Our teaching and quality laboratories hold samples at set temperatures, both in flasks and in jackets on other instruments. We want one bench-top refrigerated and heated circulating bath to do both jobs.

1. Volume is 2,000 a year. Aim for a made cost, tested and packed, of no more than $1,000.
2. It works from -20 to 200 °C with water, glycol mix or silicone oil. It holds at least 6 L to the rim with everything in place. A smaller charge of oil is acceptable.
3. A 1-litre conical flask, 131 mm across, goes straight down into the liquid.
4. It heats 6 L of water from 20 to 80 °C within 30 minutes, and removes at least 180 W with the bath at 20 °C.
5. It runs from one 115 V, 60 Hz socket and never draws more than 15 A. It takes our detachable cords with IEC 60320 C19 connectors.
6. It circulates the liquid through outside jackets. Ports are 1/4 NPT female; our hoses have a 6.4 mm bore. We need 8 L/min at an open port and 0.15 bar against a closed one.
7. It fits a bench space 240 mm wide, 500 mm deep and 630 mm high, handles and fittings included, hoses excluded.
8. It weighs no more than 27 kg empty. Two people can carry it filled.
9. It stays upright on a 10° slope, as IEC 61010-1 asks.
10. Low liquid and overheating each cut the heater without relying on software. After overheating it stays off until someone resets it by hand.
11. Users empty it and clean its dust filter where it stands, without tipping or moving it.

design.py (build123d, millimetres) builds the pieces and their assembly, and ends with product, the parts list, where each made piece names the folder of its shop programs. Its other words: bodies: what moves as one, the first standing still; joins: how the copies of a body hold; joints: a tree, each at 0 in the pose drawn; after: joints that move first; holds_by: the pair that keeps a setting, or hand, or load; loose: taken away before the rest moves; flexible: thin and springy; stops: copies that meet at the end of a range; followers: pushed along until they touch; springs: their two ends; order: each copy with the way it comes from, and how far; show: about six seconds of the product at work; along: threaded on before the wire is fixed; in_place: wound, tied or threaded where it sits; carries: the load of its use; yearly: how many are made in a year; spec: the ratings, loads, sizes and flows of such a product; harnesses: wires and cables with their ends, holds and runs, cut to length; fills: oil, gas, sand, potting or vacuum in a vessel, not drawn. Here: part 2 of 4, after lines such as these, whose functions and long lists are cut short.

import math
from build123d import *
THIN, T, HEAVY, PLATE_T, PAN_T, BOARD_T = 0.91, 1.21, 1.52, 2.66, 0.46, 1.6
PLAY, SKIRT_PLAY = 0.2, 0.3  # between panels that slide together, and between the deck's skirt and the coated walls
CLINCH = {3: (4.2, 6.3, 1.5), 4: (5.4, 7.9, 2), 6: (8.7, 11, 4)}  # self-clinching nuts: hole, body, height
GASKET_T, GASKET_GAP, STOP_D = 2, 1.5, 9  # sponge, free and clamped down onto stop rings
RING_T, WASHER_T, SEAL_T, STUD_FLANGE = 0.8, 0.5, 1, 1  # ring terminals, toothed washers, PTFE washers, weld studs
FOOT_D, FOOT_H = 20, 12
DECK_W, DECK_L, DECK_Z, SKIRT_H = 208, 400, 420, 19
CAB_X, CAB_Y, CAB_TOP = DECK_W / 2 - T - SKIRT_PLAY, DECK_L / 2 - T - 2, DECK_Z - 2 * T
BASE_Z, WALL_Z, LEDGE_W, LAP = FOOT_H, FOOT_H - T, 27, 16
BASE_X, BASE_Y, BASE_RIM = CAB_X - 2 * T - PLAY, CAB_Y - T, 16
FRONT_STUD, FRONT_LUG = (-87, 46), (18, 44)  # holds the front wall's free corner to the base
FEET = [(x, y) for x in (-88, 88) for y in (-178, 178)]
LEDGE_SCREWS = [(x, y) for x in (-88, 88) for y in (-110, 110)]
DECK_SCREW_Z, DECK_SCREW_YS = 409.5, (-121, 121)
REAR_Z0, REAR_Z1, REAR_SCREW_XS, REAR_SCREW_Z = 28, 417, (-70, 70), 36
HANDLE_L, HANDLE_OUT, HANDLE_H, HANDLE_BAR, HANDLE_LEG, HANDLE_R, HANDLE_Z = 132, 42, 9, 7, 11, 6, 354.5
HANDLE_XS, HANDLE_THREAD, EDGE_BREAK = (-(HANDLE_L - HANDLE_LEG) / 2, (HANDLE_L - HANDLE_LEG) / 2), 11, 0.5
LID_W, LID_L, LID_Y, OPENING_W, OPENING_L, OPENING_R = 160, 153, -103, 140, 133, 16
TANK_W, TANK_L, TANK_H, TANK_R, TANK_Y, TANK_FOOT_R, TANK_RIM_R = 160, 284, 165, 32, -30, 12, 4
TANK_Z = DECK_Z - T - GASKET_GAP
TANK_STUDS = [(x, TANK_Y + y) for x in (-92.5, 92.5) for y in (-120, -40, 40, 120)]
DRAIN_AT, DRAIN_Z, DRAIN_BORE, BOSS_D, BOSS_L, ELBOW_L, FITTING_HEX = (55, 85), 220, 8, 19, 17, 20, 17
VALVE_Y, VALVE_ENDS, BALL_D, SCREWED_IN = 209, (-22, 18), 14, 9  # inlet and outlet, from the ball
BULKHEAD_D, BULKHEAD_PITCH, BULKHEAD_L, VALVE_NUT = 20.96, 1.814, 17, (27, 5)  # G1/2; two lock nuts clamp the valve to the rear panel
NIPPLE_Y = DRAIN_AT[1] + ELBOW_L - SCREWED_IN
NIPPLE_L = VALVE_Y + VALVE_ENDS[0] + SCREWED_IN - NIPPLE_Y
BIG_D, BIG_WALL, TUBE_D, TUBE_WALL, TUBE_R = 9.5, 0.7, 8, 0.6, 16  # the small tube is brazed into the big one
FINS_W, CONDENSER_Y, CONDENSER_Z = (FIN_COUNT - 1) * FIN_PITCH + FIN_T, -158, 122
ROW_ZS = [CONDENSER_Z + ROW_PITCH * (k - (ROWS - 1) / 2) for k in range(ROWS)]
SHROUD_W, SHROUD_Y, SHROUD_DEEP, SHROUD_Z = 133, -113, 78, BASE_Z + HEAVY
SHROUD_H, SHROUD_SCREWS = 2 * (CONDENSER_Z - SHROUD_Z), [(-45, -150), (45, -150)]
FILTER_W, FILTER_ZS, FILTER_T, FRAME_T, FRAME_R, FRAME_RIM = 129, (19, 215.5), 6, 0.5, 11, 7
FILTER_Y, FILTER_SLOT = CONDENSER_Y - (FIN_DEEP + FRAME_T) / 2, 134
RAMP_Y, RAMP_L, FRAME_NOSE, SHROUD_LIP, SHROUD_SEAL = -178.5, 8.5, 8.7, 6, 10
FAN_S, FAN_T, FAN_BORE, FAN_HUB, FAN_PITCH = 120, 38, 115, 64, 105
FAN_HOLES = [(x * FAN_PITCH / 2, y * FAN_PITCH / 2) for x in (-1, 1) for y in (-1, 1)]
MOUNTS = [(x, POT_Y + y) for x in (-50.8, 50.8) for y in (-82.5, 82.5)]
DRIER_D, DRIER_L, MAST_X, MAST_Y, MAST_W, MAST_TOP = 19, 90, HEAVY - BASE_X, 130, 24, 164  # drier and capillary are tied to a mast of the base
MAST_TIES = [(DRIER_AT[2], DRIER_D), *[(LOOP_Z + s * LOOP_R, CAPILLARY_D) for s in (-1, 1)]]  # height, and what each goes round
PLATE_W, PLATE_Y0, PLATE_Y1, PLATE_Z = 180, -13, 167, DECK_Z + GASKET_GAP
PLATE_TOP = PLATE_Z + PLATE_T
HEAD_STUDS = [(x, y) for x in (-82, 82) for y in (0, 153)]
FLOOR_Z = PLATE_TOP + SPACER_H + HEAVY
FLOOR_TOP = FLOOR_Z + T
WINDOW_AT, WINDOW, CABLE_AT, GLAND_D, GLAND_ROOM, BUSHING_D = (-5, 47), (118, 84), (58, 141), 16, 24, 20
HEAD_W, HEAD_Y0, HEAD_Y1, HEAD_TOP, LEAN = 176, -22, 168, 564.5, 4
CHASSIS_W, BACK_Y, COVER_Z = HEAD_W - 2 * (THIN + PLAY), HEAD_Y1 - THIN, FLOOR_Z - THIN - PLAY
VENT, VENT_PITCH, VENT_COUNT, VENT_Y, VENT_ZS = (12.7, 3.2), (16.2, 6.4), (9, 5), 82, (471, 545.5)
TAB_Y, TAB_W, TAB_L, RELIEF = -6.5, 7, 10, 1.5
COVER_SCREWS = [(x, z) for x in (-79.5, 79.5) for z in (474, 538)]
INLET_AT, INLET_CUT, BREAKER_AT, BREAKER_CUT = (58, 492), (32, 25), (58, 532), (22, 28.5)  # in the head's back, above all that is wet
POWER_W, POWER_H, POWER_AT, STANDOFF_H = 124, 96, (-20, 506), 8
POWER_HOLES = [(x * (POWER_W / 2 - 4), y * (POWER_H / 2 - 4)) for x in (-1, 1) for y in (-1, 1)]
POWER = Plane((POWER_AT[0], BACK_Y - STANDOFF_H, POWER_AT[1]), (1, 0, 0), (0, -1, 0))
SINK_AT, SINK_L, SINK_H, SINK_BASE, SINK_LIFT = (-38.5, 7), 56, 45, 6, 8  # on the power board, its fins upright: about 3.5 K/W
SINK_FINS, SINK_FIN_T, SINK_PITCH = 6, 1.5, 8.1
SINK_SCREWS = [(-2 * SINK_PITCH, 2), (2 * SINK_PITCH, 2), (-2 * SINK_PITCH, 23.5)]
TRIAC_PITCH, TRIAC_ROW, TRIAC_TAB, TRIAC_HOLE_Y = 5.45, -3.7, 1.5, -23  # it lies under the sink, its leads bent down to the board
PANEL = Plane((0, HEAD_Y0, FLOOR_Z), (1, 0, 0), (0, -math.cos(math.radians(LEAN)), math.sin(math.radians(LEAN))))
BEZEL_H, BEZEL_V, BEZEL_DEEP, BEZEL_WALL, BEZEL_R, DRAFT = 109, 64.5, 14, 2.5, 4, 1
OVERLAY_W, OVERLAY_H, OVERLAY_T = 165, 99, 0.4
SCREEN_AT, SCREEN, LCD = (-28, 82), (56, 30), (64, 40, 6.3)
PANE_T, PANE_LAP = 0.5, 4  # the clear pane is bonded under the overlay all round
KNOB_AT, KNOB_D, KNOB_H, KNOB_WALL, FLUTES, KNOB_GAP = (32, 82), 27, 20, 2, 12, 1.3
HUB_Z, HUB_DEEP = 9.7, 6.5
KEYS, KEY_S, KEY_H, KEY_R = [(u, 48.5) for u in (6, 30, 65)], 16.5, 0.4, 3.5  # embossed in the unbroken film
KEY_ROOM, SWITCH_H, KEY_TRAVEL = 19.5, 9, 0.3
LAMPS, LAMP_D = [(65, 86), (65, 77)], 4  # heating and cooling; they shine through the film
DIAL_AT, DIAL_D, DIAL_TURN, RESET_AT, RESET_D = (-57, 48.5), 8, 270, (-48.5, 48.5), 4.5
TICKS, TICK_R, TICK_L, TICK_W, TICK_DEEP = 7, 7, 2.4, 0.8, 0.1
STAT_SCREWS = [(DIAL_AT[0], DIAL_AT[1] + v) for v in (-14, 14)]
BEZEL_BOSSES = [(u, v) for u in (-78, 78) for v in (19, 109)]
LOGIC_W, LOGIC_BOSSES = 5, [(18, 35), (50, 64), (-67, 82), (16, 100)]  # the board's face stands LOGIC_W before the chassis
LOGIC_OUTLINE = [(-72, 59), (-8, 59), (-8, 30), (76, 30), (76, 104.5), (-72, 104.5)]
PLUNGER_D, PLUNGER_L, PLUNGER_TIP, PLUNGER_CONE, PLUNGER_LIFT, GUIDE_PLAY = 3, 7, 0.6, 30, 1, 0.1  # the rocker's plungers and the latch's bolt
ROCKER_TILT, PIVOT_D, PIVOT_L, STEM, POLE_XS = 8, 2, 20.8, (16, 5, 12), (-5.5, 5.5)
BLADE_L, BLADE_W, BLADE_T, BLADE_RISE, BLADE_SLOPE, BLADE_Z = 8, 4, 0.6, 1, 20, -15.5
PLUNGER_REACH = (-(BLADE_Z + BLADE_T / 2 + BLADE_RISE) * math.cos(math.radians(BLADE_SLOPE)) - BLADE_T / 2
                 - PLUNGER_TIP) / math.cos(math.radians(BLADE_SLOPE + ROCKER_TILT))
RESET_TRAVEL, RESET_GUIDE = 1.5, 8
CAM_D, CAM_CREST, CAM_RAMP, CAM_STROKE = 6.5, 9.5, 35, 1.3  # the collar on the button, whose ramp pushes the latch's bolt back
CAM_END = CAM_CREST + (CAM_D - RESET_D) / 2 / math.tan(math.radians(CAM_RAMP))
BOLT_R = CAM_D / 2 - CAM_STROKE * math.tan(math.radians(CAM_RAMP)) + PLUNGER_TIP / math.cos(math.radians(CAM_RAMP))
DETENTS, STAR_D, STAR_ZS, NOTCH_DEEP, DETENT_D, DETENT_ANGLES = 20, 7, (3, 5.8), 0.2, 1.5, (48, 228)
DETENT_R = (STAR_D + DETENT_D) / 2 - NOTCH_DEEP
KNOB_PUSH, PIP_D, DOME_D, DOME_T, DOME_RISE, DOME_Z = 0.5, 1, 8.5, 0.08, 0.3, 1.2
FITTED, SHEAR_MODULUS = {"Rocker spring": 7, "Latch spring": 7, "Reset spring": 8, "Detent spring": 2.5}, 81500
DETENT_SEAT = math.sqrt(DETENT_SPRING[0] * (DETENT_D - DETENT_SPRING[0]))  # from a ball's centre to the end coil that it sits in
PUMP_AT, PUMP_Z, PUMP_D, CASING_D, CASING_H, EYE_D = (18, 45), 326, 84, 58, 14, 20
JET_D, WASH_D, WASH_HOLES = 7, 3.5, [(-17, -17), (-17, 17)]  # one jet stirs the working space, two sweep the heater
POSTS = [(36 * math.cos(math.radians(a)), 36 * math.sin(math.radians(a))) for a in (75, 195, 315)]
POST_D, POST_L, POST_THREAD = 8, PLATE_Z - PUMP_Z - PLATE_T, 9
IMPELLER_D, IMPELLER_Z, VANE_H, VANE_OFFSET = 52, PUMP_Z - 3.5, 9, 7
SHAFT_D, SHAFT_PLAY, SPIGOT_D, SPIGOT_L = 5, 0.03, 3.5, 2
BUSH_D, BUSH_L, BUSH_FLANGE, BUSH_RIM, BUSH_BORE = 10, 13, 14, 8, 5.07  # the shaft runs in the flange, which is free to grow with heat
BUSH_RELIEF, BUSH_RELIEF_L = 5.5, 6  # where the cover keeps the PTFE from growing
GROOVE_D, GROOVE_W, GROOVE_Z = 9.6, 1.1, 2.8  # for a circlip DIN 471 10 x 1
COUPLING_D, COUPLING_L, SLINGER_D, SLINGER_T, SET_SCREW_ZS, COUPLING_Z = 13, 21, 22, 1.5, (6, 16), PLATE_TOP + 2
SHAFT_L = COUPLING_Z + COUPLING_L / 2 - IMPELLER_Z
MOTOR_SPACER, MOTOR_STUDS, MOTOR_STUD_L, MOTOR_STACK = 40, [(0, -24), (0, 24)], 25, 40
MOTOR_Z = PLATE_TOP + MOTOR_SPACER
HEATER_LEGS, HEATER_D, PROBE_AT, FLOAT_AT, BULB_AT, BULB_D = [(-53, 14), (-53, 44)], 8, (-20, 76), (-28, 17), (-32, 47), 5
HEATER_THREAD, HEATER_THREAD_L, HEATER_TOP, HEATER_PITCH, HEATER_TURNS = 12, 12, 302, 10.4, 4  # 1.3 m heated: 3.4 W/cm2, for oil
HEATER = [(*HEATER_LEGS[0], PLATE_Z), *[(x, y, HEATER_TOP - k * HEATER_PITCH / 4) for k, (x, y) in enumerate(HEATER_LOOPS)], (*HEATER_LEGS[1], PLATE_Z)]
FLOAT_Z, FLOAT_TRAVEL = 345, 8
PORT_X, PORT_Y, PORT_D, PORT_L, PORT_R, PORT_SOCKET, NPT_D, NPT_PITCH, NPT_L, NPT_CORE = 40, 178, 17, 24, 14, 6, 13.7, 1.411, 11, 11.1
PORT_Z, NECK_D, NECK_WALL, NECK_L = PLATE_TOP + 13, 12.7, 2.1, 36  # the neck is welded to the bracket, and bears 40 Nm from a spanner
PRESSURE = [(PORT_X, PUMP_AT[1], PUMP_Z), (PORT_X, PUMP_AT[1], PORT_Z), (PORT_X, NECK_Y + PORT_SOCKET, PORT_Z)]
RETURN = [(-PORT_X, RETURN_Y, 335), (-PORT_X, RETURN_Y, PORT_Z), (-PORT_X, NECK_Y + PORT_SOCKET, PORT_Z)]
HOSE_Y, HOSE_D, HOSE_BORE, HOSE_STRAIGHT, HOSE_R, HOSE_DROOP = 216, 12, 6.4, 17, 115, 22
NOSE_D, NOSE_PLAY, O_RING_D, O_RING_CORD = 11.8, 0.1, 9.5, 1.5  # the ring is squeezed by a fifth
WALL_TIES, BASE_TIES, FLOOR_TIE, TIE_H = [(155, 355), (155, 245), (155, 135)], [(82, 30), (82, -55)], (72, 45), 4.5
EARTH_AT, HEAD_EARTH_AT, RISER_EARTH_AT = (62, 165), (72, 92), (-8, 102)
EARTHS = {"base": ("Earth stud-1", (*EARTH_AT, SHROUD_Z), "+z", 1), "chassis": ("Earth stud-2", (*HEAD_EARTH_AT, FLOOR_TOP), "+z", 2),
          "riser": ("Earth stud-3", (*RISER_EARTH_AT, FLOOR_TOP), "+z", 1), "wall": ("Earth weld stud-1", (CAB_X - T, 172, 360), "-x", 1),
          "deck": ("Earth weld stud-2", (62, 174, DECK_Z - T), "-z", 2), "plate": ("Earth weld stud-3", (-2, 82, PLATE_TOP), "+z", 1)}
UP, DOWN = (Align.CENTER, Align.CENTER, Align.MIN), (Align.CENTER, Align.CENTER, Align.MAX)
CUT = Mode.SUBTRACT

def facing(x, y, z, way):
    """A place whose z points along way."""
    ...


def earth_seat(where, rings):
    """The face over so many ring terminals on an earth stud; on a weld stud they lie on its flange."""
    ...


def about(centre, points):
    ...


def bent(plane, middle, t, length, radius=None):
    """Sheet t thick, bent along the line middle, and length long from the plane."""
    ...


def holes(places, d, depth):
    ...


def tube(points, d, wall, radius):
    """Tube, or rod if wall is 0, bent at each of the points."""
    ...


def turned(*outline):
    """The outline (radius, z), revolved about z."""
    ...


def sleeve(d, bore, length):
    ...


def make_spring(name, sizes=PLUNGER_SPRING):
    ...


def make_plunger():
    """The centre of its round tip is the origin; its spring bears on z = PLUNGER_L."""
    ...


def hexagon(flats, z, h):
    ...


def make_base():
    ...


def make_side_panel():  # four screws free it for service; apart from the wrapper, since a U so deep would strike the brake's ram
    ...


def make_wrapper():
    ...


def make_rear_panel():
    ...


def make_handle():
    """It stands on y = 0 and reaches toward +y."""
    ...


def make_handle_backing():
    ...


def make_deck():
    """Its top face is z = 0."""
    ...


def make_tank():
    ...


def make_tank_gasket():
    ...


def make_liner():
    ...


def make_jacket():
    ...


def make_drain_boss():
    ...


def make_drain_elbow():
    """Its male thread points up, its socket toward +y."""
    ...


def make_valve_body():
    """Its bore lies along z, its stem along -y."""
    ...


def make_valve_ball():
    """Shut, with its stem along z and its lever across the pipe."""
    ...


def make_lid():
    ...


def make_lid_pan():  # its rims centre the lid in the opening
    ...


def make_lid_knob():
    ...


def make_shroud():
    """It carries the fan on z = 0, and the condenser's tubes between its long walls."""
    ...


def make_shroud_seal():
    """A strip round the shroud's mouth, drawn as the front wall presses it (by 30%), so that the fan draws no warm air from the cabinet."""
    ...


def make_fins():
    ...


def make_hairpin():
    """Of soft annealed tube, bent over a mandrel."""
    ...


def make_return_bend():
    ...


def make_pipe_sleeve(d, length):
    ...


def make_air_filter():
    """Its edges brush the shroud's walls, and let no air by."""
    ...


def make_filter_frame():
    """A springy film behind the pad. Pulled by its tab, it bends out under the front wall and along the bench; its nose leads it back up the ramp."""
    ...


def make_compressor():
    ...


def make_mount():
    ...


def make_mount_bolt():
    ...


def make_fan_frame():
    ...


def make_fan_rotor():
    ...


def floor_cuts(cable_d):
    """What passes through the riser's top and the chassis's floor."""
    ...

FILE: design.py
def make_chassis():
    """Its underside is z = 0."""
    high, lean, lift = HEAD_TOP - THIN - 0.5 - FLOOR_Z, math.radians(LEAN), Pos(0, 0, -FLOOR_Z)
    front = [(HEAD_Y0 + z * math.tan(lean) + T / 2 / math.cos(lean), z) for z in (high, T / 2)]
    with BuildPart() as chassis:
        add(bent(Plane.YZ.offset(-CHASSIS_W / 2), [*front, (BACK_Y - T / 2, T / 2), (BACK_Y - T / 2, high)], T, CHASSIS_W))
        with Locations((-CHASSIS_W / 2, BACK_Y, 0), (CHASSIS_W / 2, BACK_Y, 0)):
            Box(2 * RELIEF, 16, high, align=UP, mode=CUT)  # clears the cover's bends
        add(floor_cuts(BUSHING_D), mode=CUT)
        holes([HEAD_EARTH_AT], 4, 2 * T)
        holes([RISER_EARTH_AT], 4.5, 2 * T)
        with BuildSketch(Plane.XZ.offset(-BACK_Y)):
            for (x, z), size in ((INLET_AT, INLET_CUT[::-1]), (BREAKER_AT, BREAKER_CUT)):
                with Locations((x, z - FLOOR_Z)):
                    Rectangle(*size)
        extrude(amount=2 * T, mode=CUT)
        with BuildSketch(Plane(lift * PANEL.location)):
            with Locations((48, 84)):
                Rectangle(50, 38)
            for places, d in ((BEZEL_BOSSES, 3.4), (STAT_SCREWS, 4.3), ([DIAL_AT], DIAL_D + 0.6), ([RESET_AT], RESET_D + 0.5)):
                with Locations(*places):
                    Circle(d / 2)
        extrude(amount=-2 * T, mode=CUT)
        holes([facing(x, BACK_Y, z - FLOOR_Z, "-y") for x, z in about(POWER_AT, POWER_HOLES)], 4.2, 2 * T)
        holes([facing(x, BACK_Y, z - FLOOR_Z, "-y") for x, z in COVER_SCREWS], CLINCH[3][0], 2 * T)
    return chassis.part


def make_cover():
    a, top, back = (HEAD_W - THIN) / 2, HEAD_TOP - THIN / 2, HEAD_Y1 - THIN / 2
    with BuildPart() as cover:
        add(bent(Plane.XZ.offset(2 * THIN - HEAD_Y1), [(-a, COVER_Z), (-a, top), (a, top), (a, COVER_Z)], THIN, 200))
        with Locations((0, TAB_Y, COVER_Z)):
            Box(2 * HEAD_W, TAB_W + 2 * RELIEF, 5 * THIN, mode=CUT)
        for s in (-1, 1):
            tab = [(s * a, COVER_Z + 5), (s * a, COVER_Z + THIN / 2), (s * (HEAD_W / 2 - TAB_L), COVER_Z + THIN / 2)]  # hooks under the chassis
            add(bent(Plane.XZ.offset(-TAB_Y - TAB_W / 2), tab, THIN, TAB_W))
            flange = [(s * a, HEAD_Y1 - 10), (s * a, back), (s * (HEAD_W / 2 - 14), back)]
            add(bent(Plane.XY.offset(COVER_Z), flange, THIN, HEAD_TOP - 3 * THIN - COVER_Z))
        with BuildSketch(Plane.YZ):
            lean = math.tan(math.radians(LEAN))
            edge = [(HEAD_Y0 + (z - FLOOR_Z) * lean + PLAY, z) for z in (COVER_Z, HEAD_TOP - 2 * THIN)]
            Polygon((-50, COVER_Z), *edge, (edge[1][0], HEAD_TOP), (-50, HEAD_TOP), align=None)
            with Locations(*[(VENT_Y, z) for z in VENT_ZS]):
                with GridLocations(*VENT_PITCH, *VENT_COUNT):
                    Rectangle(*VENT)
        extrude(amount=HEAD_W, both=True, mode=CUT)
        holes([facing(x, back, z, "+y") for x, z in COVER_SCREWS], 3.4, THIN)
    return cover.part


def panel_openings(play):
    with BuildSketch() as openings:
        with Locations(SCREEN_AT):
            RectangleRounded(SCREEN[0] + play, SCREEN[1] + play, 2)
        for at, d in ((KNOB_AT, 7.5), (DIAL_AT, DIAL_D), (RESET_AT, RESET_D)):
            with Locations(at):
                Circle((d + play) / 2)
    return openings.sketch


def make_bezel():
    skin = BEZEL_DEEP - BEZEL_WALL
    with BuildPart() as bezel:
        for inset, mode in ((0, Mode.ADD), (BEZEL_WALL, CUT)):
            with BuildPart(mode=mode) as body:
                with BuildSketch():
                    with Locations((0, BEZEL_V)):
                        RectangleRounded(HEAD_W - 2 * inset, BEZEL_H - 2 * inset, BEZEL_R - inset)
                extrude(amount=BEZEL_DEEP - inset, taper=DRAFT)
                fillet(body.edges().group_by(Axis.Z)[-1], BEZEL_R - 0.5 - inset)
        with BuildSketch(Plane.XY.offset(BEZEL_DEEP)):
            with Locations((0, BEZEL_V)):
                RectangleRounded(OVERLAY_W + 0.5, OVERLAY_H + 0.5, 1.2)
        extrude(amount=-OVERLAY_T, mode=CUT)
        for places, z in ((BEZEL_BOSSES, 0), (LOGIC_BOSSES, LOGIC_W)):
            with Locations(*places):
                add(turned((1.2, z), (2.9, z), (3.1, skin), (1.1, skin)))
            holes([(u, v, skin) for u, v in places], 2.2, 1)
        with BuildSketch(Plane.XY.offset(skin)):
            add(panel_openings(0.8))
            with Locations(*KEYS):
                RectangleRounded(KEY_ROOM, KEY_ROOM, KEY_R + (KEY_ROOM - KEY_S) / 2)
            with Locations(*LAMPS):
                Circle(LAMP_D / 2)
        extrude(amount=BEZEL_WALL, mode=CUT)
        with BuildSketch(Plane.XY.offset(BEZEL_DEEP)):
            with Locations(SCREEN_AT):
                RectangleRounded(SCREEN[0] + 2 * PANE_LAP + 0.5, SCREEN[1] + 2 * PANE_LAP + 0.5, 2.2)
        extrude(amount=-OVERLAY_T - PANE_T, mode=CUT)
    return bezel.part


def tick_places():
    return [Pos(DIAL_AT) * Rot(0, 0, 45 + k * DIAL_TURN / (TICKS - 1)) * Pos(TICK_R, 0) for k in range(TICKS)]


def key_pillows(z):
    """The three keys, standing on z."""
    with BuildPart() as pillows:
        with BuildSketch(Plane.XY.offset(z)):
            with Locations(*KEYS):
                RectangleRounded(KEY_S, KEY_S, KEY_R)
        extrude(amount=KEY_H, taper=60)
    return pillows.part


def make_overlay():
    with BuildPart() as overlay:
        with BuildSketch():
            with Locations((0, BEZEL_V)):
                RectangleRounded(OVERLAY_W, OVERLAY_H, 1)
            add(panel_openings(0.7), mode=CUT)
        extrude(amount=OVERLAY_T)
        add(key_pillows(OVERLAY_T))
        add(key_pillows(0), mode=CUT)
        with BuildSketch(Plane.XY.offset(OVERLAY_T)):
            with Locations(*tick_places()):
                SlotOverall(TICK_L, TICK_W)
        extrude(amount=-TICK_DEEP, mode=CUT)
    return overlay.part


def make_display_pane():
    with BuildPart() as pane:
        with BuildSketch():
            RectangleRounded(SCREEN[0] + 2 * PANE_LAP, SCREEN[1] + 2 * PANE_LAP, 2)
        extrude(amount=PANE_T)
    return pane.part


def make_knob():
    ceiling = KNOB_H - KNOB_WALL
    with BuildPart() as knob:
        with BuildSketch():
            Circle(KNOB_D / 2)
            with PolarLocations(KNOB_D / 2 + 7.5, FLUTES, start_angle=180 / FLUTES):
                Circle(8, mode=CUT)
        with BuildSketch(Plane.XY.offset(KNOB_H)):
            Circle(KNOB_D / 2 - 1)
            with PolarLocations(KNOB_D / 2 + 6.5, FLUTES, start_angle=180 / FLUTES):
                Circle(8, mode=CUT)
        loft()
        add(turned((KNOB_D / 2 - 2, KNOB_H), (KNOB_D / 2, KNOB_H - 2), (KNOB_D / 2, KNOB_H)), mode=CUT)
        add(turned((0, 0), (KNOB_D / 2 - 2.3, 0), (KNOB_D / 2 - 3.2, ceiling), (4.9, ceiling), (4.7, HUB_Z), (0, HUB_Z)), mode=CUT)
        with BuildSketch(Plane.XY.offset(HUB_Z)):  # takes a 6 mm shaft with a flat at 4.5
            Circle(3)
            with Locations((0, 4.5)):
                Rectangle(6, 6, mode=CUT)
        extrude(amount=HUB_DEEP, mode=CUT)
        with BuildSketch(Plane.XY.offset(HUB_Z + 1)):  # crush ribs, 0.2 high
            with PolarLocations(3.2, 3, start_angle=210, angular_range=180):
                Circle(0.4)
        extrude(amount=HUB_DEEP - 1)
        with BuildSketch(Plane.XY.offset(HUB_Z)):  # cored behind the flat
            with Locations((0, 3.05)):
                SlotOverall(3.6, 1.3)
        extrude(amount=HUB_DEEP, taper=DRAFT, mode=CUT)
    return knob.part


def make_logic_board():
    with BuildPart() as board:
        with BuildSketch() as outline:
            Polygon(*LOGIC_OUTLINE, align=None)
            fillet(outline.vertices(), 1)
        extrude(amount=BOARD_T)
        holes(LOGIC_BOSSES, 3.2, BOARD_T)
        with Locations(*about(KNOB_AT, [(-5.6, 0), (5.6, 0)])):
            Box(1.4, 2.6, 2 * BOARD_T, mode=CUT)  # for the encoder's lugs
    return board.part


def make_power_board():
    with BuildPart() as board:
        with BuildSketch():
            RectangleRounded(POWER_W, POWER_H, 1)
        extrude(amount=BOARD_T)
        holes(POWER_HOLES + about(SINK_AT, SINK_SCREWS), 3.2, BOARD_T)
        holes(about(SINK_AT, [(k * TRIAC_PITCH, TRIAC_ROW) for k in (-1, 0, 1)]), 1.5, BOARD_T)
    return board.part


def sink_outline():
    """Across the fins: x, and the height over the face that takes the triac."""
    xs = [SINK_PITCH * (k - (SINK_FINS - 1) / 2) + s * SINK_FIN_T / 2 for k in range(SINK_FINS) for s in (-1, 1)]
    comb = [(x, z) for k, x in enumerate(xs) for z in ((SINK_BASE, SINK_H), (SINK_H, SINK_BASE))[k % 2]]
    return [(xs[0], 0), *comb[1:-1], (xs[-1], 0)]


def make_heat_sink():
    with BuildPart() as sink:
        with BuildSketch(Plane.XZ):
            Polygon(*sink_outline(), align=None)
        extrude(amount=SINK_L / 2, both=True)
        holes([*SINK_SCREWS, (0, TRIAC_HOLE_Y)], 3, SINK_BASE)
    return sink.part


def make_triac():
    """TOP3, insulated; its tab lies under z = 0, with its hole on the axis."""
    row = TRIAC_ROW - TRIAC_HOLE_Y
    with BuildPart() as triac:
        with Locations((0, 5.7, 0)):
            Box(15.3, 20.6, TRIAC_TAB, align=DOWN)
        with Locations((0, 9.7, 0)):
            Box(15.3, 12.6, 4.5, align=DOWN)
        for k in (-1, 0, 1):
            add(bent(Plane.YZ.offset(k * TRIAC_PITCH - 0.6), [(15, -3.1), (row, -3.1), (row, -SINK_LIFT - 3)], 0.6, 1.2))
        Hole(2.05)
    return triac.part


def make_lcd():
    with BuildPart() as lcd:
        Box(*LCD, align=UP)
    return lcd.part


ENCODER = PANEL.location * Pos(*KNOB_AT, LOGIC_W)
DETENT_BALLS = [Rot(0, 0, a) * facing(DETENT_R, 0, (sum(STAR_ZS) - KNOB_PUSH) / 2, "+x") for a in DETENT_ANGLES]


def make_encoder():
    with BuildPart() as body:
        Box(12, 13.2, 6.5, align=UP)
        Cylinder(3.5, 13.5, align=UP)
        with Locations((0, 0, 3.5)):
            Cylinder(2.55, 10, align=UP, mode=CUT)
        seat, room, contact = (DOME_D + PLAY) / 2, STAR_D / 2 + GUIDE_PLAY, DOME_Z + DOME_RISE - KNOB_PUSH
        add(turned((0, contact), (seat - 0.5, contact), (seat - 0.5, DOME_Z), (seat, DOME_Z), (seat, DOME_Z + DOME_RISE),
                   (room, DOME_Z + DOME_RISE), (room, STAR_ZS[1]), (0, STAR_ZS[1])), mode=CUT)
        with Locations(*[place * Pos(0, 0, -DETENT_D) for place in DETENT_BALLS]):
            Cylinder((DETENT_D + GUIDE_PLAY) / 2, DETENT_D + DETENT_SEAT + FITTED["Detent spring"], align=UP, mode=CUT)
    return body.part


def make_encoder_shaft():
    with BuildPart() as shaft:
        pip = DOME_Z + DOME_RISE + DOME_T
        add(turned((0, pip), (PIP_D / 2, pip), (2.5, STAR_ZS[0]), (2.5, 14.05), (3, 14.05), (3, 26.5), (0, 26.5)))
        with Locations((0, 4.5, 16.5)):
            Box(6, 6, 10, align=UP, mode=CUT)
        with BuildSketch(Plane.XY.offset(STAR_ZS[0])):  # the detent's star wheel
            Circle(STAR_D / 2)
            with PolarLocations(DETENT_R + GUIDE_PLAY / 2, DETENTS, start_angle=DETENT_ANGLES[0]):
                Circle((DETENT_D + GUIDE_PLAY) / 2, mode=CUT)
        extrude(amount=STAR_ZS[1] - STAR_ZS[0])
    return shaft.part


def make_detent_ball():
    with BuildPart() as ball:
        Sphere(DETENT_D / 2)
    return ball.part


def make_snap_dome():
    """Its rim stands on z = 0; the encoder's shaft snaps its crown through onto the contact."""
    r = DOME_D / 2
    radius = (r ** 2 + DOME_RISE ** 2) / (2 * DOME_RISE)
    with BuildPart() as dome:
        with BuildSketch(Plane.XZ):
            with BuildLine():
                for z in (0, DOME_T):
                    RadiusArc((0, DOME_RISE + z), (r, z), radius)
                for x, z in ((0, DOME_RISE), (r, 0)):
                    Line((x, z), (x, z + DOME_T))
            make_face()
        revolve(axis=Axis.Z)
    return dome.part


def make_key_switch():
    with BuildPart() as body:
        Box(12, 12, 3.5, align=UP)
        holes([(0, 0, 3.5)], 7, 1.3)
    return body.part


def make_key_plunger():
    with BuildPart() as button:
        with Locations((0, 0, 2.7)):
            Cylinder(3.4, SWITCH_H - 2.7, align=UP)
    return button.part


RESET = PANEL.location * Pos(*RESET_AT, -T)
LATCH_BOLT = facing(0, -BOLT_R, -CAM_CREST - CAM_STROKE, "-y")


def make_thermostat():
    """Behind z = 0, with its spindle on the axis."""
    with BuildPart() as body:
        Box(36, 44, 30, align=DOWN)
        fillet(body.edges().filter_by(Axis.Z), 3)
        with Locations((-10, 22, -21), (10, 22, -21)):
            Box(6.3, 16, 0.8)
        holes([(0, -14), (0, 14)], 4, 6)
        holes([(0, 0)], DIAL_D + 0.1, 6)
        button = Pos(RESET_AT[0] - DIAL_AT[0], 0)
        holes([button], RESET_D + GUIDE_PLAY, RESET_GUIDE)
        with Locations(button * Pos(0, 0, -RESET_GUIDE)):  # rooms for the button's collar, the latch's bolt and their springs
            Cylinder((CAM_D + PLAY) / 2, CAM_END + RESET_TRAVEL - RESET_GUIDE, align=DOWN, mode=CUT)
            Cylinder((PLUNGER_D + GUIDE_PLAY) / 2, CAM_END + FITTED["Reset spring"] - RESET_GUIDE, align=DOWN, mode=CUT)
        with Locations(button * LATCH_BOLT * Pos(0, 0, -PLUNGER_TIP)):
            Cylinder((PLUNGER_D + GUIDE_PLAY) / 2, PLUNGER_TIP + PLUNGER_L + FITTED["Latch spring"], align=UP, mode=CUT)
    return body.part


def make_dial():
    with BuildPart() as dial:
        with Locations((0, 0, BEZEL_DEEP + 0.5)):
            Cylinder(DIAL_D / 2, BEZEL_DEEP + T + 6.4, align=DOWN)
            Box(DIAL_D, 1, 1.5, align=DOWN, mode=CUT)
    return dial.part


def make_reset_button():
    with BuildPart() as button:
        with Locations((0, 0, BEZEL_DEEP + 3.5)):
            Cylinder(RESET_D / 2, BEZEL_DEEP + 3.5 + T + RESET_GUIDE, align=DOWN)
        fillet(button.edges().group_by(Axis.Z)[-1], 1)
        with Locations((0, 0, -T)):  # its collar ends the stroke both ways
            add(turned((0, -RESET_GUIDE), (CAM_D / 2, -RESET_GUIDE), (CAM_D / 2, -CAM_CREST), (RESET_D / 2, -CAM_END), (0, -CAM_END)))
    return button.part


def gland():
    """An M8 x 1 fitting whose hexagon seats on a sealing washer on z = 0."""
    with BuildPart() as fitting:
        add(hexagon(12, SEAL_T, 4))
        with Locations((0, 0, SEAL_T)):
            Cylinder(4, 7 + SEAL_T, align=DOWN)
    return fitting.part


def make_thermostat_tube():
    start = PANEL.from_local_coords((DIAL_AT[0] + 13, DIAL_AT[1], -T - 30))
    back = start - PANEL.z_dir * 12
    return tube([start, back, (back.X, back.Y, PLATE_TOP + 17), (*BULB_AT, PLATE_TOP + 17), (*BULB_AT, PLATE_TOP + 5)], 1.5, 0, 5)


def make_bulb():
    with BuildPart() as bulb:
        add(gland())
        Cylinder(BULB_D / 2, PLATE_TOP - HEATER_TOP + 2 * HEATER_PITCH, align=DOWN)
    return bulb.part


def make_probe():
    with BuildPart() as probe:
        add(gland())
        with Locations((0, 0, 12)):
            Cylinder(2, 110, align=DOWN)
    return probe.part


def make_float_stem():
    with BuildPart() as stem:
        add(gland(), rotation=(180, 0, 0))
        Cylinder(4, PLATE_Z - FLOAT_Z + 3, align=DOWN)
        with Locations((0, 0, FLOAT_Z - PLATE_Z - 0.5), (0, 0, FLOAT_Z - PLATE_Z + 28.5 + FLOAT_TRAVEL)):
            Cylinder(7, 1)
    return stem.part


def make_float():
    with BuildPart() as ball:
        add(sleeve(28, 8.6, 28))
        fillet(ball.edges().filter_by(GeomType.CIRCLE).sort_by(SortBy.RADIUS)[-2:], 6)
    return ball.part


def make_heater():
    with BuildPart() as heater:
        add(tube(HEATER, HEATER_D, 0, 2 * HEATER_D))
        with Locations(*[(x, y, PLATE_Z) for x, y in HEATER_LEGS]):
            r = HEATER_THREAD / 2
            add(turned((0, -5), (8.5, -5), (8.5, -SEAL_T), (r, -SEAL_T), (r, HEATER_THREAD_L), (3.5, HEATER_THREAD_L), (3.5, 18), (0, 18)))
            with Locations((0, 0, 18)):
                Box(6.3, 0.8, 9, align=UP)
    return heater.part


# ---------------------------------------------------------------- pump
def make_motor():
    """Its feet are z = 0, its shaft points down and its coil lies toward -x."""
    with BuildPart() as motor:
        with Locations((-10, 0, 2)):
            Box(64, 61, MOTOR_STACK, align=UP)
        with Locations((-36, 0, MOTOR_STACK / 2 + 2)):
            Box(34, 35, MOTOR_STACK + 22)
        with Locations((0, 0, MOTOR_STACK / 2 + 2)):
            Box(13, 59, MOTOR_STACK + 4)
            Box(13, 36, MOTOR_STACK + 18)
            Cylinder(8, MOTOR_STACK + 32)
        with Locations(*MOTOR_STUDS):
            Cylinder(2, MOTOR_STUD_L, align=DOWN)
        Hole(SHAFT_D / 2 + 0.02)
    return motor.part


def make_motor_rotor():
    """The pump shaft butts against its end, which sets the impeller's height."""
    low, hub, r = COUPLING_Z + COUPLING_L / 2 - MOTOR_Z, MOTOR_STACK + 18.3, SHAFT_D / 2 - 0.005
    with BuildPart() as rotor:
        add(turned((0, low), (r, low), (r, hub), (8, hub), (8, hub + 12), (0, hub + 12)))
        with PolarLocations(17, 6):
            with Locations(Location((0, 0, hub + 7), (30, 0, 0))):
                Box(22, 8, 1)  # cooling fan
    return rotor.part


def make_coupling():
    """Its rim is the slinger."""
    with BuildPart() as coupling:
        add(sleeve(COUPLING_D, SHAFT_D, COUPLING_L))
        add(sleeve(SLINGER_D, SHAFT_D, SLINGER_T))
        holes([facing(COUPLING_D / 2, 0, z, "+x") for z in SET_SCREW_ZS], 4, COUPLING_D / 2)
    return coupling.part


def make_shaft():
    r = (SHAFT_D - SHAFT_PLAY) / 2
    return turned((0, -SPIGOT_L), (SPIGOT_D / 2, -SPIGOT_L), (SPIGOT_D / 2, 0), (r, 0), (r, SHAFT_L), (0, SHAFT_L))


def make_impeller():
    """Four vanes, folded down from a cross."""
    with BuildPart() as impeller:
        Box(2 * VANE_OFFSET - 4 * THIN - 2, 2 * VANE_OFFSET - 4 * THIN - 2, THIN, align=DOWN)
        arm = [(-2, -THIN / 2), (VANE_OFFSET - THIN / 2, -THIN / 2), (VANE_OFFSET - THIN / 2, -VANE_H)]
        with PolarLocations(0, 4):
            add(bent(Plane.YZ.offset(VANE_OFFSET + 1), arm, THIN, math.sqrt(IMPELLER_D ** 2 / 4 - VANE_OFFSET ** 2) - VANE_OFFSET - 1))
            with Locations((0, -2, -THIN)):
                Box(VANE_OFFSET + 2, VANE_OFFSET + 2 - 2 * THIN, THIN, align=Align.MIN)
        Hole(SPIGOT_D / 2 + 0.05)
    return impeller.part


def make_pump_cover():
    with BuildPart() as cover:
        Cylinder(PUMP_D / 2, PLATE_T, align=UP)
        for places, d in ((POSTS, 4.5), ([(0, 0)], BUSH_D), ([(PORT_X - PUMP_AT[0], 0)], BIG_D + 0.2)):
            holes(places, d, PLATE_T)
    return cover.part


def make_casing():
    """The inside of its floor is z = 0."""
    r = (CASING_D + THIN) / 2
    with BuildPart() as casing:
        with BuildSketch(Plane.XZ):
            with BuildLine():
                FilletPolyline((EYE_D / 2, -THIN / 2), (r, -THIN / 2), (r, CASING_H - THIN / 2), (PUMP_D / 2, CASING_H - THIN / 2), radius=2.5 * THIN)
            trace(line_width=THIN)
        revolve(axis=Axis.Z)
        holes([(x, y, CASING_H) for x, y in POSTS], 4.5, 2)
        holes([facing(0, -r, CASING_H / 2, "+y")], JET_D, 2)
        holes(WASH_HOLES, WASH_D, 2)
    return casing.part


def make_bush():
    """Its flange stands on z = 0, and its neck points down."""
    seat, end, step = BUSH_D / 2 + 0.04, BUSH_RIM - BUSH_L, BUSH_RIM - BUSH_L + BUSH_RELIEF_L
    return turned((BUSH_BORE / 2, BUSH_RIM), (BUSH_FLANGE / 2, BUSH_RIM), (BUSH_FLANGE / 2, 0), (seat, 0), (seat, -GROOVE_Z), (GROOVE_D / 2, -GROOVE_Z),
                  (GROOVE_D / 2, -GROOVE_Z - GROOVE_W), (seat, -GROOVE_Z - GROOVE_W), (seat, end + 0.3), (BUSH_D / 2 - 0.2, end),
                  (BUSH_RELIEF / 2, end), (BUSH_RELIEF / 2, step), (BUSH_BORE / 2, step))


def make_circlip():
    with BuildPart() as ring:
        with BuildSketch():
            with Locations((0, 0.36)):
                Circle(GROOVE_D / 2 + 1.44)
            with Locations((0, -5.3)):
                Rectangle(8.4, 4.8)
            Circle(GROOVE_D / 2, mode=CUT)
            Rectangle(2.4, 10, align=(Align.CENTER, Align.MAX), mode=CUT)
        extrude(amount=1)
        holes([(-2.7, -6), (2.7, -6)], 1.5, 1)
    return ring.part


def make_post():
    with BuildPart() as post:
        Cylinder(POST_D / 2, POST_L, align=UP)
        holes([(0, 0, 0), (0, 0, POST_L)], 4, POST_THREAD)
        holes([(0, 0, 0), (0, 0, POST_L)], 3.3, POST_THREAD + 2.5)
    return post.part


def make_pressure_tube():
    return tube(PRESSURE, BIG_D, BIG_WALL, PORT_R)


def make_return_tube():
    return tube(RETURN, BIG_D, BIG_WALL, PORT_R)


# ---------------------------------------------------------------- outside loop
def make_port():
    socket, core, floor = NECK_D / 2 + 0.05, NPT_CORE / 2, PORT_L - NPT_L - 4
    return turned((socket, 0), (PORT_D / 2 - 1, 0), (PORT_D / 2, 1), (PORT_D / 2, PORT_L), (NPT_D / 2, PORT_L), (NPT_D / 2, PORT_L - NPT_L),
                  (core, PORT_L - NPT_L), (core, floor), (TUBE_D / 2, floor), (TUBE_D / 2, PORT_SOCKET), (socket, PORT_SOCKET))


def make_port_neck():
    socket, bore = BIG_D / 2 + 0.05, NECK_D / 2 - NECK_WALL
    return turned((socket, 0), (NECK_D / 2, 0), (NECK_D / 2, NECK_L), (bore, NECK_L), (bore, PORT_SOCKET + 0.3), (socket, PORT_SOCKET))


def make_adapter():
    """The hose is welded to its face, z = 0."""
    with BuildPart() as adapter:
        add(hexagon(16, -10, 10))
        Cylinder(NPT_D / 2, HOSE_Y - PORT_Y - PORT_L + NPT_L - 2, align=DOWN)
        Hole(HOSE_BORE / 2)
    return adapter.part


def hose_path():
    with BuildLine(Plane.YZ) as path:
        first = Line((0, 0), (HOSE_STRAIGHT, 0))
        arc = JernArc((HOSE_STRAIGHT, 0), (1, 0), HOSE_R, -HOSE_DROOP)
        Line(arc @ 1, arc @ 1 + (arc % 1) * HOSE_STRAIGHT)
    return path.wire()

def make_hose(d, bore):
    """The steel hose, or the foam round it."""
    with BuildPart() as hose:
        with BuildSketch(Plane.XZ):
            Circle(d / 2)
            Circle(bore / 2, mode=CUT)
        sweep(path=hose_path())
    return hose.part


def make_quick_insert():
    nose, root = NOSE_D / 2, O_RING_D / 2
    with BuildPart() as insert:
        add(hexagon(17, 0, 14))
        add(turned((0, 14), (8, 14), (6.5, 17), (5.2, 17), (5.2, 19), (nose, 19), (nose, 25), (root, 25), (root, 27), (nose, 27), (5.3, 30), (0, 30)))
        Hole(HOSE_BORE / 2)
    return insert.part


def make_quick_body():
    bore = (NOSE_D + NOSE_PLAY) / 2
    with BuildPart() as body:
        add(hexagon(17, 0, 10))
        add(turned((0, 10), (9.5, 10), (10.5, 12), (10.5, 27), (bore, 27), (bore, 14), (0, 14)))
        with Locations((0, -11, 21)):
            Box(11, 4, 10)  # thumb latch
        Hole(HOSE_BORE / 2)
    return body.part


# ---------------------------------------------------------------- mains parts and standard parts
def snap_in(cut, depth, tabs):
    """A mains part that snaps into the cut-out: its rim seats on z = 0."""
    with BuildPart() as body:
        Box(cut[0] + 3, cut[1] + 3, 2.2, align=UP)
        Box(cut[0] - 0.3, cut[1] - 0.3, depth, align=DOWN)
        with BuildSketch(Plane.XZ):
            Polygon((cut[0] / 2 - 0.2, -T), (cut[0] / 2 + 0.5, -T - 0.2), (cut[0] / 2 - 0.2, -10), align=None)
            mirror(about=Plane.YZ)
        extrude(amount=5, both=True)
        with Locations(*[(x, y, -depth) for x, y in tabs]):
            Box(6.3, 0.8, 8, align=DOWN)
    return body.part


INLET, BREAKER = facing(INLET_AT[0], BACK_Y, INLET_AT[1], "+y") * Rot(0, 0, 90), facing(BREAKER_AT[0], BACK_Y, BREAKER_AT[1], "+y")
INLET_TABS, BREAKER_TABS = [(-8, 5), (8, 5), (0, -6)], [(x, y) for y in (7, -7) for x in POLE_XS]
ROCKER_PLUNGERS = [Rot(-ROCKER_TILT, 0, 0) * Pos(x, 0, -PLUNGER_REACH) for x in POLE_XS]


def make_inlet():  # IEC 60320 C20
    with BuildPart() as inlet:
        add(snap_in(INLET_CUT, 20, INLET_TABS))
        Box(29, 21, 35, mode=CUT)
        with Locations((-6.5, 4, -17.5), (6.5, 4, -17.5), (0, -4, -17.5)):
            Box(5, 2, 17, align=UP)
    return inlet.part


def make_breaker():
    with BuildPart() as housing:
        add(snap_in(BREAKER_CUT, 20, BREAKER_TABS))
        Box(19.3, 26, 12, mode=CUT)
        tilt = math.radians(ROCKER_TILT)
        Box(19.3, STEM[1] * math.cos(tilt) + 2 * STEM[2] * math.sin(tilt), -BLADE_Z, align=DOWN, mode=CUT)  # its walls stop the rocker's stem
        holes([facing(0, 0, 0, "+x")], PIVOT_D + GUIDE_PLAY, (PIVOT_L + GUIDE_PLAY) / 2)
    return housing.part


def make_rocker():
    with BuildPart() as rocker:
        with BuildSketch(Plane.YZ):
            Polygon((-11.5, -2), (11.5, -2), (12, 2.5), (0, 2.5), (-11, 5.8), align=None)
        extrude(amount=9.6, both=True)
        Cylinder(PIVOT_D / 2, PIVOT_L, rotation=(0, 90, 0))
        with Locations(Rot(-ROCKER_TILT, 0, 0)):
            Box(*STEM, align=DOWN)
        with Locations(*ROCKER_PLUNGERS):
            Cylinder((PLUNGER_D + GUIDE_PLAY) / 2, PLUNGER_L + FITTED["Rocker spring"], align=UP, mode=CUT)
    return rocker.part


def make_contact_blade():
    """A plunger snaps over its ridge. Its own tipping onto the contact and the thermal trip are left out."""
    foot, z = BLADE_RISE / math.tan(math.radians(BLADE_SLOPE)), BLADE_T / 2
    return bent(Plane.YZ.offset(-BLADE_W / 2), [(-BLADE_L / 2, z), (-foot, z), (0, z + BLADE_RISE), (foot, z), (BLADE_L / 2, z)], BLADE_T, BLADE_W)


def make_screw(d, length):
    """Pan head with a cross recess."""
    head, high = {2.9: (5.5, 2.4), 3: (5.6, 2.4), 4: (8, 3.1), 5: (9.5, 3.7)}[d]
    with BuildPart() as screw:
        Cylinder(head / 2, high, align=UP)
        fillet(screw.edges().group_by(Axis.Z)[-1], high * 0.55)
        Cylinder(d / 2, length, align=DOWN)
        with Locations((0, 0, high)):
            Box(d, d / 5, high, mode=CUT)
            Box(d / 5, d, high, mode=CUT)
    return screw.part


def make_hexagon_screw():
    with BuildPart() as screw:
        add(hexagon(7, 0, 2.8))
        Cylinder(2, 8, align=DOWN)
    return screw.part


def make_cap_screw(length):
    with BuildPart() as screw:
        Cylinder(3.5, 4, align=UP)
        Cylinder(2, length, align=DOWN)
        add(hexagon(3, 1.8, 2.2), mode=CUT)
    return screw.part


def make_button_screw():
    with BuildPart() as screw:
        add(turned((0, -6), (2, -6), (2, 0), (3.8, 0), (3.8, 0.4), (3.1, 1.4), (1.6, 2.2), (0, 2.2)))
        add(hexagon(2.5, 0.9, 1.3), mode=CUT)
    return screw.part


def make_clinch_nut(d):
    shank, body, high = CLINCH[d]
    return turned((d / 2, -0.9), (shank / 2, -0.9), (shank / 2, 0), (body / 2, 0), (body / 2, high), (d / 2, high))


def make_nut(d, flats, high):
    with BuildPart() as nut:
        add(hexagon(flats, 0, high))
        Hole(d / 2)
    return nut.part


def make_toothed_washer(d):
    with BuildPart() as washer:
        add(sleeve(2 * d, d + 0.3, WASHER_T))
        with PolarLocations(d, 8):
            Box(0.45 * d, 0.3 * d, 2 * WASHER_T, mode=CUT)
    return washer.part


def make_stud(length, flange=0):
    with BuildPart() as stud:
        Cylinder(2, length, align=UP)
        if flange:
            Cylinder(flange / 2, STUD_FLANGE, align=UP)
    return stud.part


def make_set_screw():
    with BuildPart() as screw:
        Cylinder(2, 4, align=DOWN)
        add(hexagon(2, -1.5, 1.5), mode=CUT)
    return screw.part


def make_foot():
    with BuildPart() as foot:
        Cone(FOOT_D / 2 - 0.5, FOOT_D / 2, FOOT_H, align=UP)
        fillet(foot.edges().group_by(Axis.Z)[0], 1)
        with Locations((0, 0, FOOT_H)):
            add(make_foot_stud(), mode=CUT)
    return foot.part


def make_foot_stud():
    return turned((0, -2.5), (9, -2.5), (9, -1.5), (8, -1.5), (8, 0), (3, 0), (3, 15), (0, 15))


def make_cable_gland():
    """It seats on z = 0; its insert seals round each of three wires, drawn as one bore."""
    with BuildPart() as body:
        add(hexagon(18, 0, 4))
        add(turned((0, -7), (GLAND_D / 2, -7), (GLAND_D / 2, 17), (6, 20), (0, 20)))
        add(hexagon(18, 8, 9))
        Hole(2.9)
    return body.part


def make_bushing():
    """It snaps into a sheet whose top is z = 0, and lets the cabinet's plug pass."""
    r = BUSHING_D / 2 - 0.05
    with BuildPart() as bushing:
        add(turned((r - 1.2, 1.5), (r + 1.5, 1.5), (r + 1.5, 0), (r, 0), (r, -T), (r + 0.4, -T - 0.1), (r - 0.4, -4), (r - 1.2, -4)))
        with PolarLocations(r, 4):
            Box(4, 1.5, 4, align=DOWN, mode=CUT)
    return bushing.part


def make_tie_mount():
    with BuildPart() as mount:
        Box(19, 19, 1.5, align=UP)
        Box(8, 8, TIE_H, align=UP)
        with Locations((0, 0, 1.5)):
            Box(8, 4, 1.6, align=UP, mode=CUT)
            Box(4, 8, 1.6, align=UP, mode=CUT)
    return mount.part


def make_o_ring():
    with BuildPart() as ring:
        Torus((O_RING_D + O_RING_CORD) / 2, O_RING_CORD / 2)
    return ring.part


if __name__ == "__main__":
    pump, panel, power = Pos(PUMP_AT), PANEL.location, POWER.location
    on_board = [panel * Pos(u, v, LOGIC_W) for u, v in (SCREEN_AT, *KEYS)]
    shroud_place = facing(0, SHROUD_Y, CONDENSER_Z, "-y")
    fan_place = facing(0, SHROUD_Y + FAN_T, CONDENSER_Z, "-y")
    hose_starts = [facing(x, HOSE_Y, PORT_Z, "+y") for x in (-PORT_X, PORT_X)]
    hose_ends = [Pos(x, HOSE_Y, PORT_Z) * Location(hose_path() @ 1, (-90 - HOSE_DROOP, 0, 0)) for x in (-PORT_X, PORT_X)]
    earth_tops = [earth_seat(where, rings) for where, (_, _, _, rings) in EARTHS.items()]
    backings = [facing(0, s * (CAB_Y - T), HANDLE_Z, way) for s, way in ((-1, "+y"), (1, "-y"))]
    sink_place = power * Pos(*SINK_AT, BOARD_T)
    sink_face = sink_place * Pos(0, 0, SINK_LIFT)
    ledge_seats = [facing(x, y, WALL_Z, "-z") for x, y in LEDGE_SCREWS]
    rear_seats = [facing(x, CAB_Y, REAR_SCREW_Z, "+y") for x in REAR_SCREW_XS]
    front_stud = facing(FRONT_STUD[0], -BASE_Y, FRONT_STUD[1], "+y")
    tie_places = [*[facing(CAB_X - T, y, z, "-x") for y, z in WALL_TIES], *[Pos(*at, SHROUD_Z) for at in BASE_TIES], Pos(*FLOOR_TIE, FLOOR_TOP)]
    mast_ties = [Pos(MAST_X, MAST_Y, z) for z, _ in MAST_TIES]
    glands = [Pos(*PROBE_AT, PLATE_TOP), Pos(*BULB_AT, PLATE_TOP), facing(*FLOAT_AT, PLATE_Z, "-z")]
    tank_seats = [facing(x, y, TANK_Z - THIN, "-z") for x, y in TANK_STUDS]
    fan_seats = [fan_place * facing(x, y, 0, "-z") for x, y in FAN_HOLES]
    cover_seats = [facing(x, HEAD_Y1, z, "+y") for x, z in COVER_SCREWS]
    motor_seats = [pump * facing(x, y, PLATE_Z, "-z") for x, y in MOTOR_STUDS]
    post_seats = [pump * facing(x, y, z, way) for z, way in ((PLATE_TOP, "+z"), (PUMP_Z - THIN, "-z")) for x, y in POSTS]
    washer, small_washer, clinch, on_washer = make_toothed_washer(4), make_toothed_washer(3), make_clinch_nut(4), Pos(0, 0, WASHER_T)
    short, long, board_screw, nut = make_screw(4, 6), make_screw(4, 10), make_screw(3, 6), make_nut(4, 7, 3.2)
    handle, hairpin, return_bend, port, post = make_handle(), make_hairpin(), make_return_bend(), make_port(), make_post()
    assembly = Compound(children=[
        Pos(0, 0, BASE_Z) * make_base(),  # Base-1
        *[Pos(x, y, SHROUD_Z) * make_clinch_nut(6) for x, y in FEET],  # Foot nut
        *[Pos(x, y, SHROUD_Z) * clinch for x, y in LEDGE_SCREWS],  # Base nut
        *[facing(x, CAB_Y - T - HEAVY, REAR_SCREW_Z, "-y") * clinch for x in REAR_SCREW_XS],  # Lip nut
        *[facing(s * (CAB_X - T), y, DECK_SCREW_Z, way) * clinch for s, way in ((-1, "+x"), (1, "-x")) for y in DECK_SCREW_YS],  # Wall nut
        Pos() * make_wrapper(),  # Wrapper-1
        Pos() * make_side_panel(),  # Side panel-1
        Pos() * make_rear_panel(),  # Rear panel-1
        *[Pos(x, y) * make_foot() for x, y in FEET],  # Foot
        *[Pos(x, y, FOOT_H) * make_foot_stud() for x, y in FEET],  # Foot stud
        *[seat * washer for seat in ledge_seats],  # Ledge washer
        *[seat * on_washer * make_hexagon_screw() for seat in ledge_seats],  # Wrapper screw
        front_stud * make_stud(10, 5.5),  # Front stud-1
        front_stud * Pos(0, 0, HEAVY) * sleeve(9, 4.3, 0.8),  # Front washer-1
        front_stud * Pos(0, 0, HEAVY + 0.8) * nut,  # Front nut-1
        *[Location((0, s * CAB_Y, HANDLE_Z), (0, 0, 90 - s * 90)) * handle for s in (-1, 1)],  # Handle
        *[place * make_handle_backing() for place in backings],  # Handle backing
        *[place * Pos(x, 0, HEAVY) * make_screw(5, 12) for place in backings for x in HANDLE_XS],  # Handle screw
        *[facing(x, CAB_Y, DECK_SCREW_Z, "+y") * clinch for x in REAR_SCREW_XS],  # Clinch nut
        *[seat * washer for seat in rear_seats],  # Rear washer
        *[place * short for place in (*[seat * on_washer for seat in rear_seats], *[facing(x, DECK_L / 2, DECK_SCREW_Z, "+y") for x in REAR_SCREW_XS])],  # Rear screw
        INLET * make_inlet(),  # Mains inlet-1
        BREAKER * make_breaker(),  # Breaker-1
        BREAKER * make_rocker(),  # Breaker rocker-1
        *[BREAKER * Pos(x, 0, BLADE_Z) * make_contact_blade() for x in POLE_XS],  # Contact blade
        *[BREAKER * place * make_plunger() for place in ROCKER_PLUNGERS],  # Rocker plunger
        *[BREAKER * place * Pos(0, 0, PLUNGER_L) * make_spring("Rocker spring") for place in ROCKER_PLUNGERS],  # Rocker spring
        *[place * make_stud(12) for place in (Pos(*EARTH_AT, BASE_Z), Pos(*HEAD_EARTH_AT, FLOOR_Z), Pos(*RISER_EARTH_AT, FLOOR_Z - HEAVY))],  # Earth stud
        *[facing(*at, way) * make_stud(10, 5.5) for stud, at, way, _ in EARTHS.values() if "weld" in stud],  # Earth weld stud
        *[seat * washer for seat in earth_tops],  # Toothed washer
        *[seat * on_washer * nut for seat in earth_tops],  # Earth nut
        *[place * make_tie_mount() for place in tie_places],  # Tie mount
        Pos(0, 0, DECK_Z) * make_deck(),  # Deck-1
        *[facing(s * DECK_W / 2, y, DECK_SCREW_Z, way) * short for s, way in ((-1, "-x"), (1, "+x")) for y in DECK_SCREW_YS],  # Deck screw
        Pos(0, 0, TANK_Z) * make_tank(),  # Tank-1
        Pos(0, 0, TANK_Z + GASKET_GAP / 2) * make_tank_gasket(),  # Tank gasket-1
        Pos(0, 0, TANK_Z) * make_liner(),  # Liner-1
        Pos(0, 0, TANK_Z) * make_jacket(),  # Jacket-1
        Pos(*DRAIN_AT, TANK_Z - TANK_H - THIN) * make_drain_boss(),  # Drain boss-1
        Pos(*DRAIN_AT, DRAIN_Z) * make_drain_elbow(),  # Drain elbow-1
        facing(DRAIN_AT[0], NIPPLE_Y, DRAIN_Z, "+y") * sleeve(NPT_D, DRAIN_BORE + 1.2, NIPPLE_L),  # Drain pipe-1
        facing(DRAIN_AT[0], NIPPLE_Y + SCREWED_IN + 1, DRAIN_Z, "+y") * make_pipe_sleeve(NPT_D, NIPPLE_L - 2 * SCREWED_IN - 2),  # Drain sleeve-1
        facing(DRAIN_AT[0], VALVE_Y, DRAIN_Z, "+y") * make_valve_body(),  # Drain valve-1
        Pos(DRAIN_AT[0], VALVE_Y, DRAIN_Z) * make_valve_ball(),  # Drain lever-1
        *[facing(DRAIN_AT[0], y, DRAIN_Z, way) * make_nut(BULKHEAD_D, *VALVE_NUT) for y, way in ((CAB_Y - T, "-y"), (CAB_Y, "+y"))],  # Bulkhead nut
        *[facing(x, y, DECK_Z - T, "-z") * make_stud(8, 5.5) for x, y in TANK_STUDS],  # Tank stud
        *[Pos(x, y, z) * sleeve(STOP_D, 5.8, GASKET_GAP) for places, z in ((TANK_STUDS, TANK_Z), (HEAD_STUDS, DECK_Z)) for x, y in places],  # Stop ring
        *[seat * washer for seat in tank_seats],  # Tank washer
        *[seat * on_washer * nut for seat in tank_seats],  # Tank nut
        Pos(0, LID_Y, DECK_Z) * make_lid(),  # Lid-1
        Pos(0, LID_Y, DECK_Z) * make_lid_pan(),  # Lid pan-1
        Pos(0, LID_Y, DECK_Z + T) * make_lid_knob(),  # Lid knob-1
        facing(0, LID_Y, DECK_Z - PAN_T, "-z") * make_screw(4, 8),  # Lid screw-1
        shroud_place * make_shroud(),  # Shroud-1
        *[shroud_place * Pos(x, y, T) * clinch for x, y in FAN_HOLES],  # Fan nut
        *[Pos(x, y, SHROUD_Z + T) * clinch for x, y in SHROUD_SCREWS],  # Shroud nut
        *[facing(x, y, BASE_Z, "-z") * short for x, y in SHROUD_SCREWS],  # Shroud screw
        Plane((-FINS_W / 2, CONDENSER_Y, CONDENSER_Z), (0, 1, 0), (1, 0, 0)).location * make_fins(),  # Condenser fins-1
        *[Pos(0, CONDENSER_Y, z) * hairpin for z in ROW_ZS[::2]],  # Hairpin
        *[Pos(0, CONDENSER_Y, z) * return_bend for z in ROW_ZS[1:-1:2]],  # Return bend
        facing(0, SHROUD_SEAL - BASE_Y - PLAY, CONDENSER_Z, "-y") * make_shroud_seal(),  # Shroud seal-1
        facing(0, FILTER_Y - (FRAME_T + FILTER_T) / 2, sum(FILTER_ZS) / 2, "-y") * make_air_filter(),  # Air filter-1
        Pos(0, FILTER_Y) * make_filter_frame(),  # Filter frame-1
        fan_place * make_fan_frame(),  # Fan-1
        fan_place * make_fan_rotor(),  # Fan rotor-1
        *[seat * washer for seat in fan_seats],  # Fan washer
        *[seat * on_washer * make_cap_screw(45) for seat in fan_seats],  # Fan screw
        Pos() * make_compressor(),  # Compressor-1
        *[Pos(x, y, SHROUD_Z) * make_mount() for x, y in MOUNTS],  # Compressor grommet
        *[Pos(x, y, SHROUD_Z) * make_mount_bolt() for x, y in MOUNTS],  # Compressor bolt
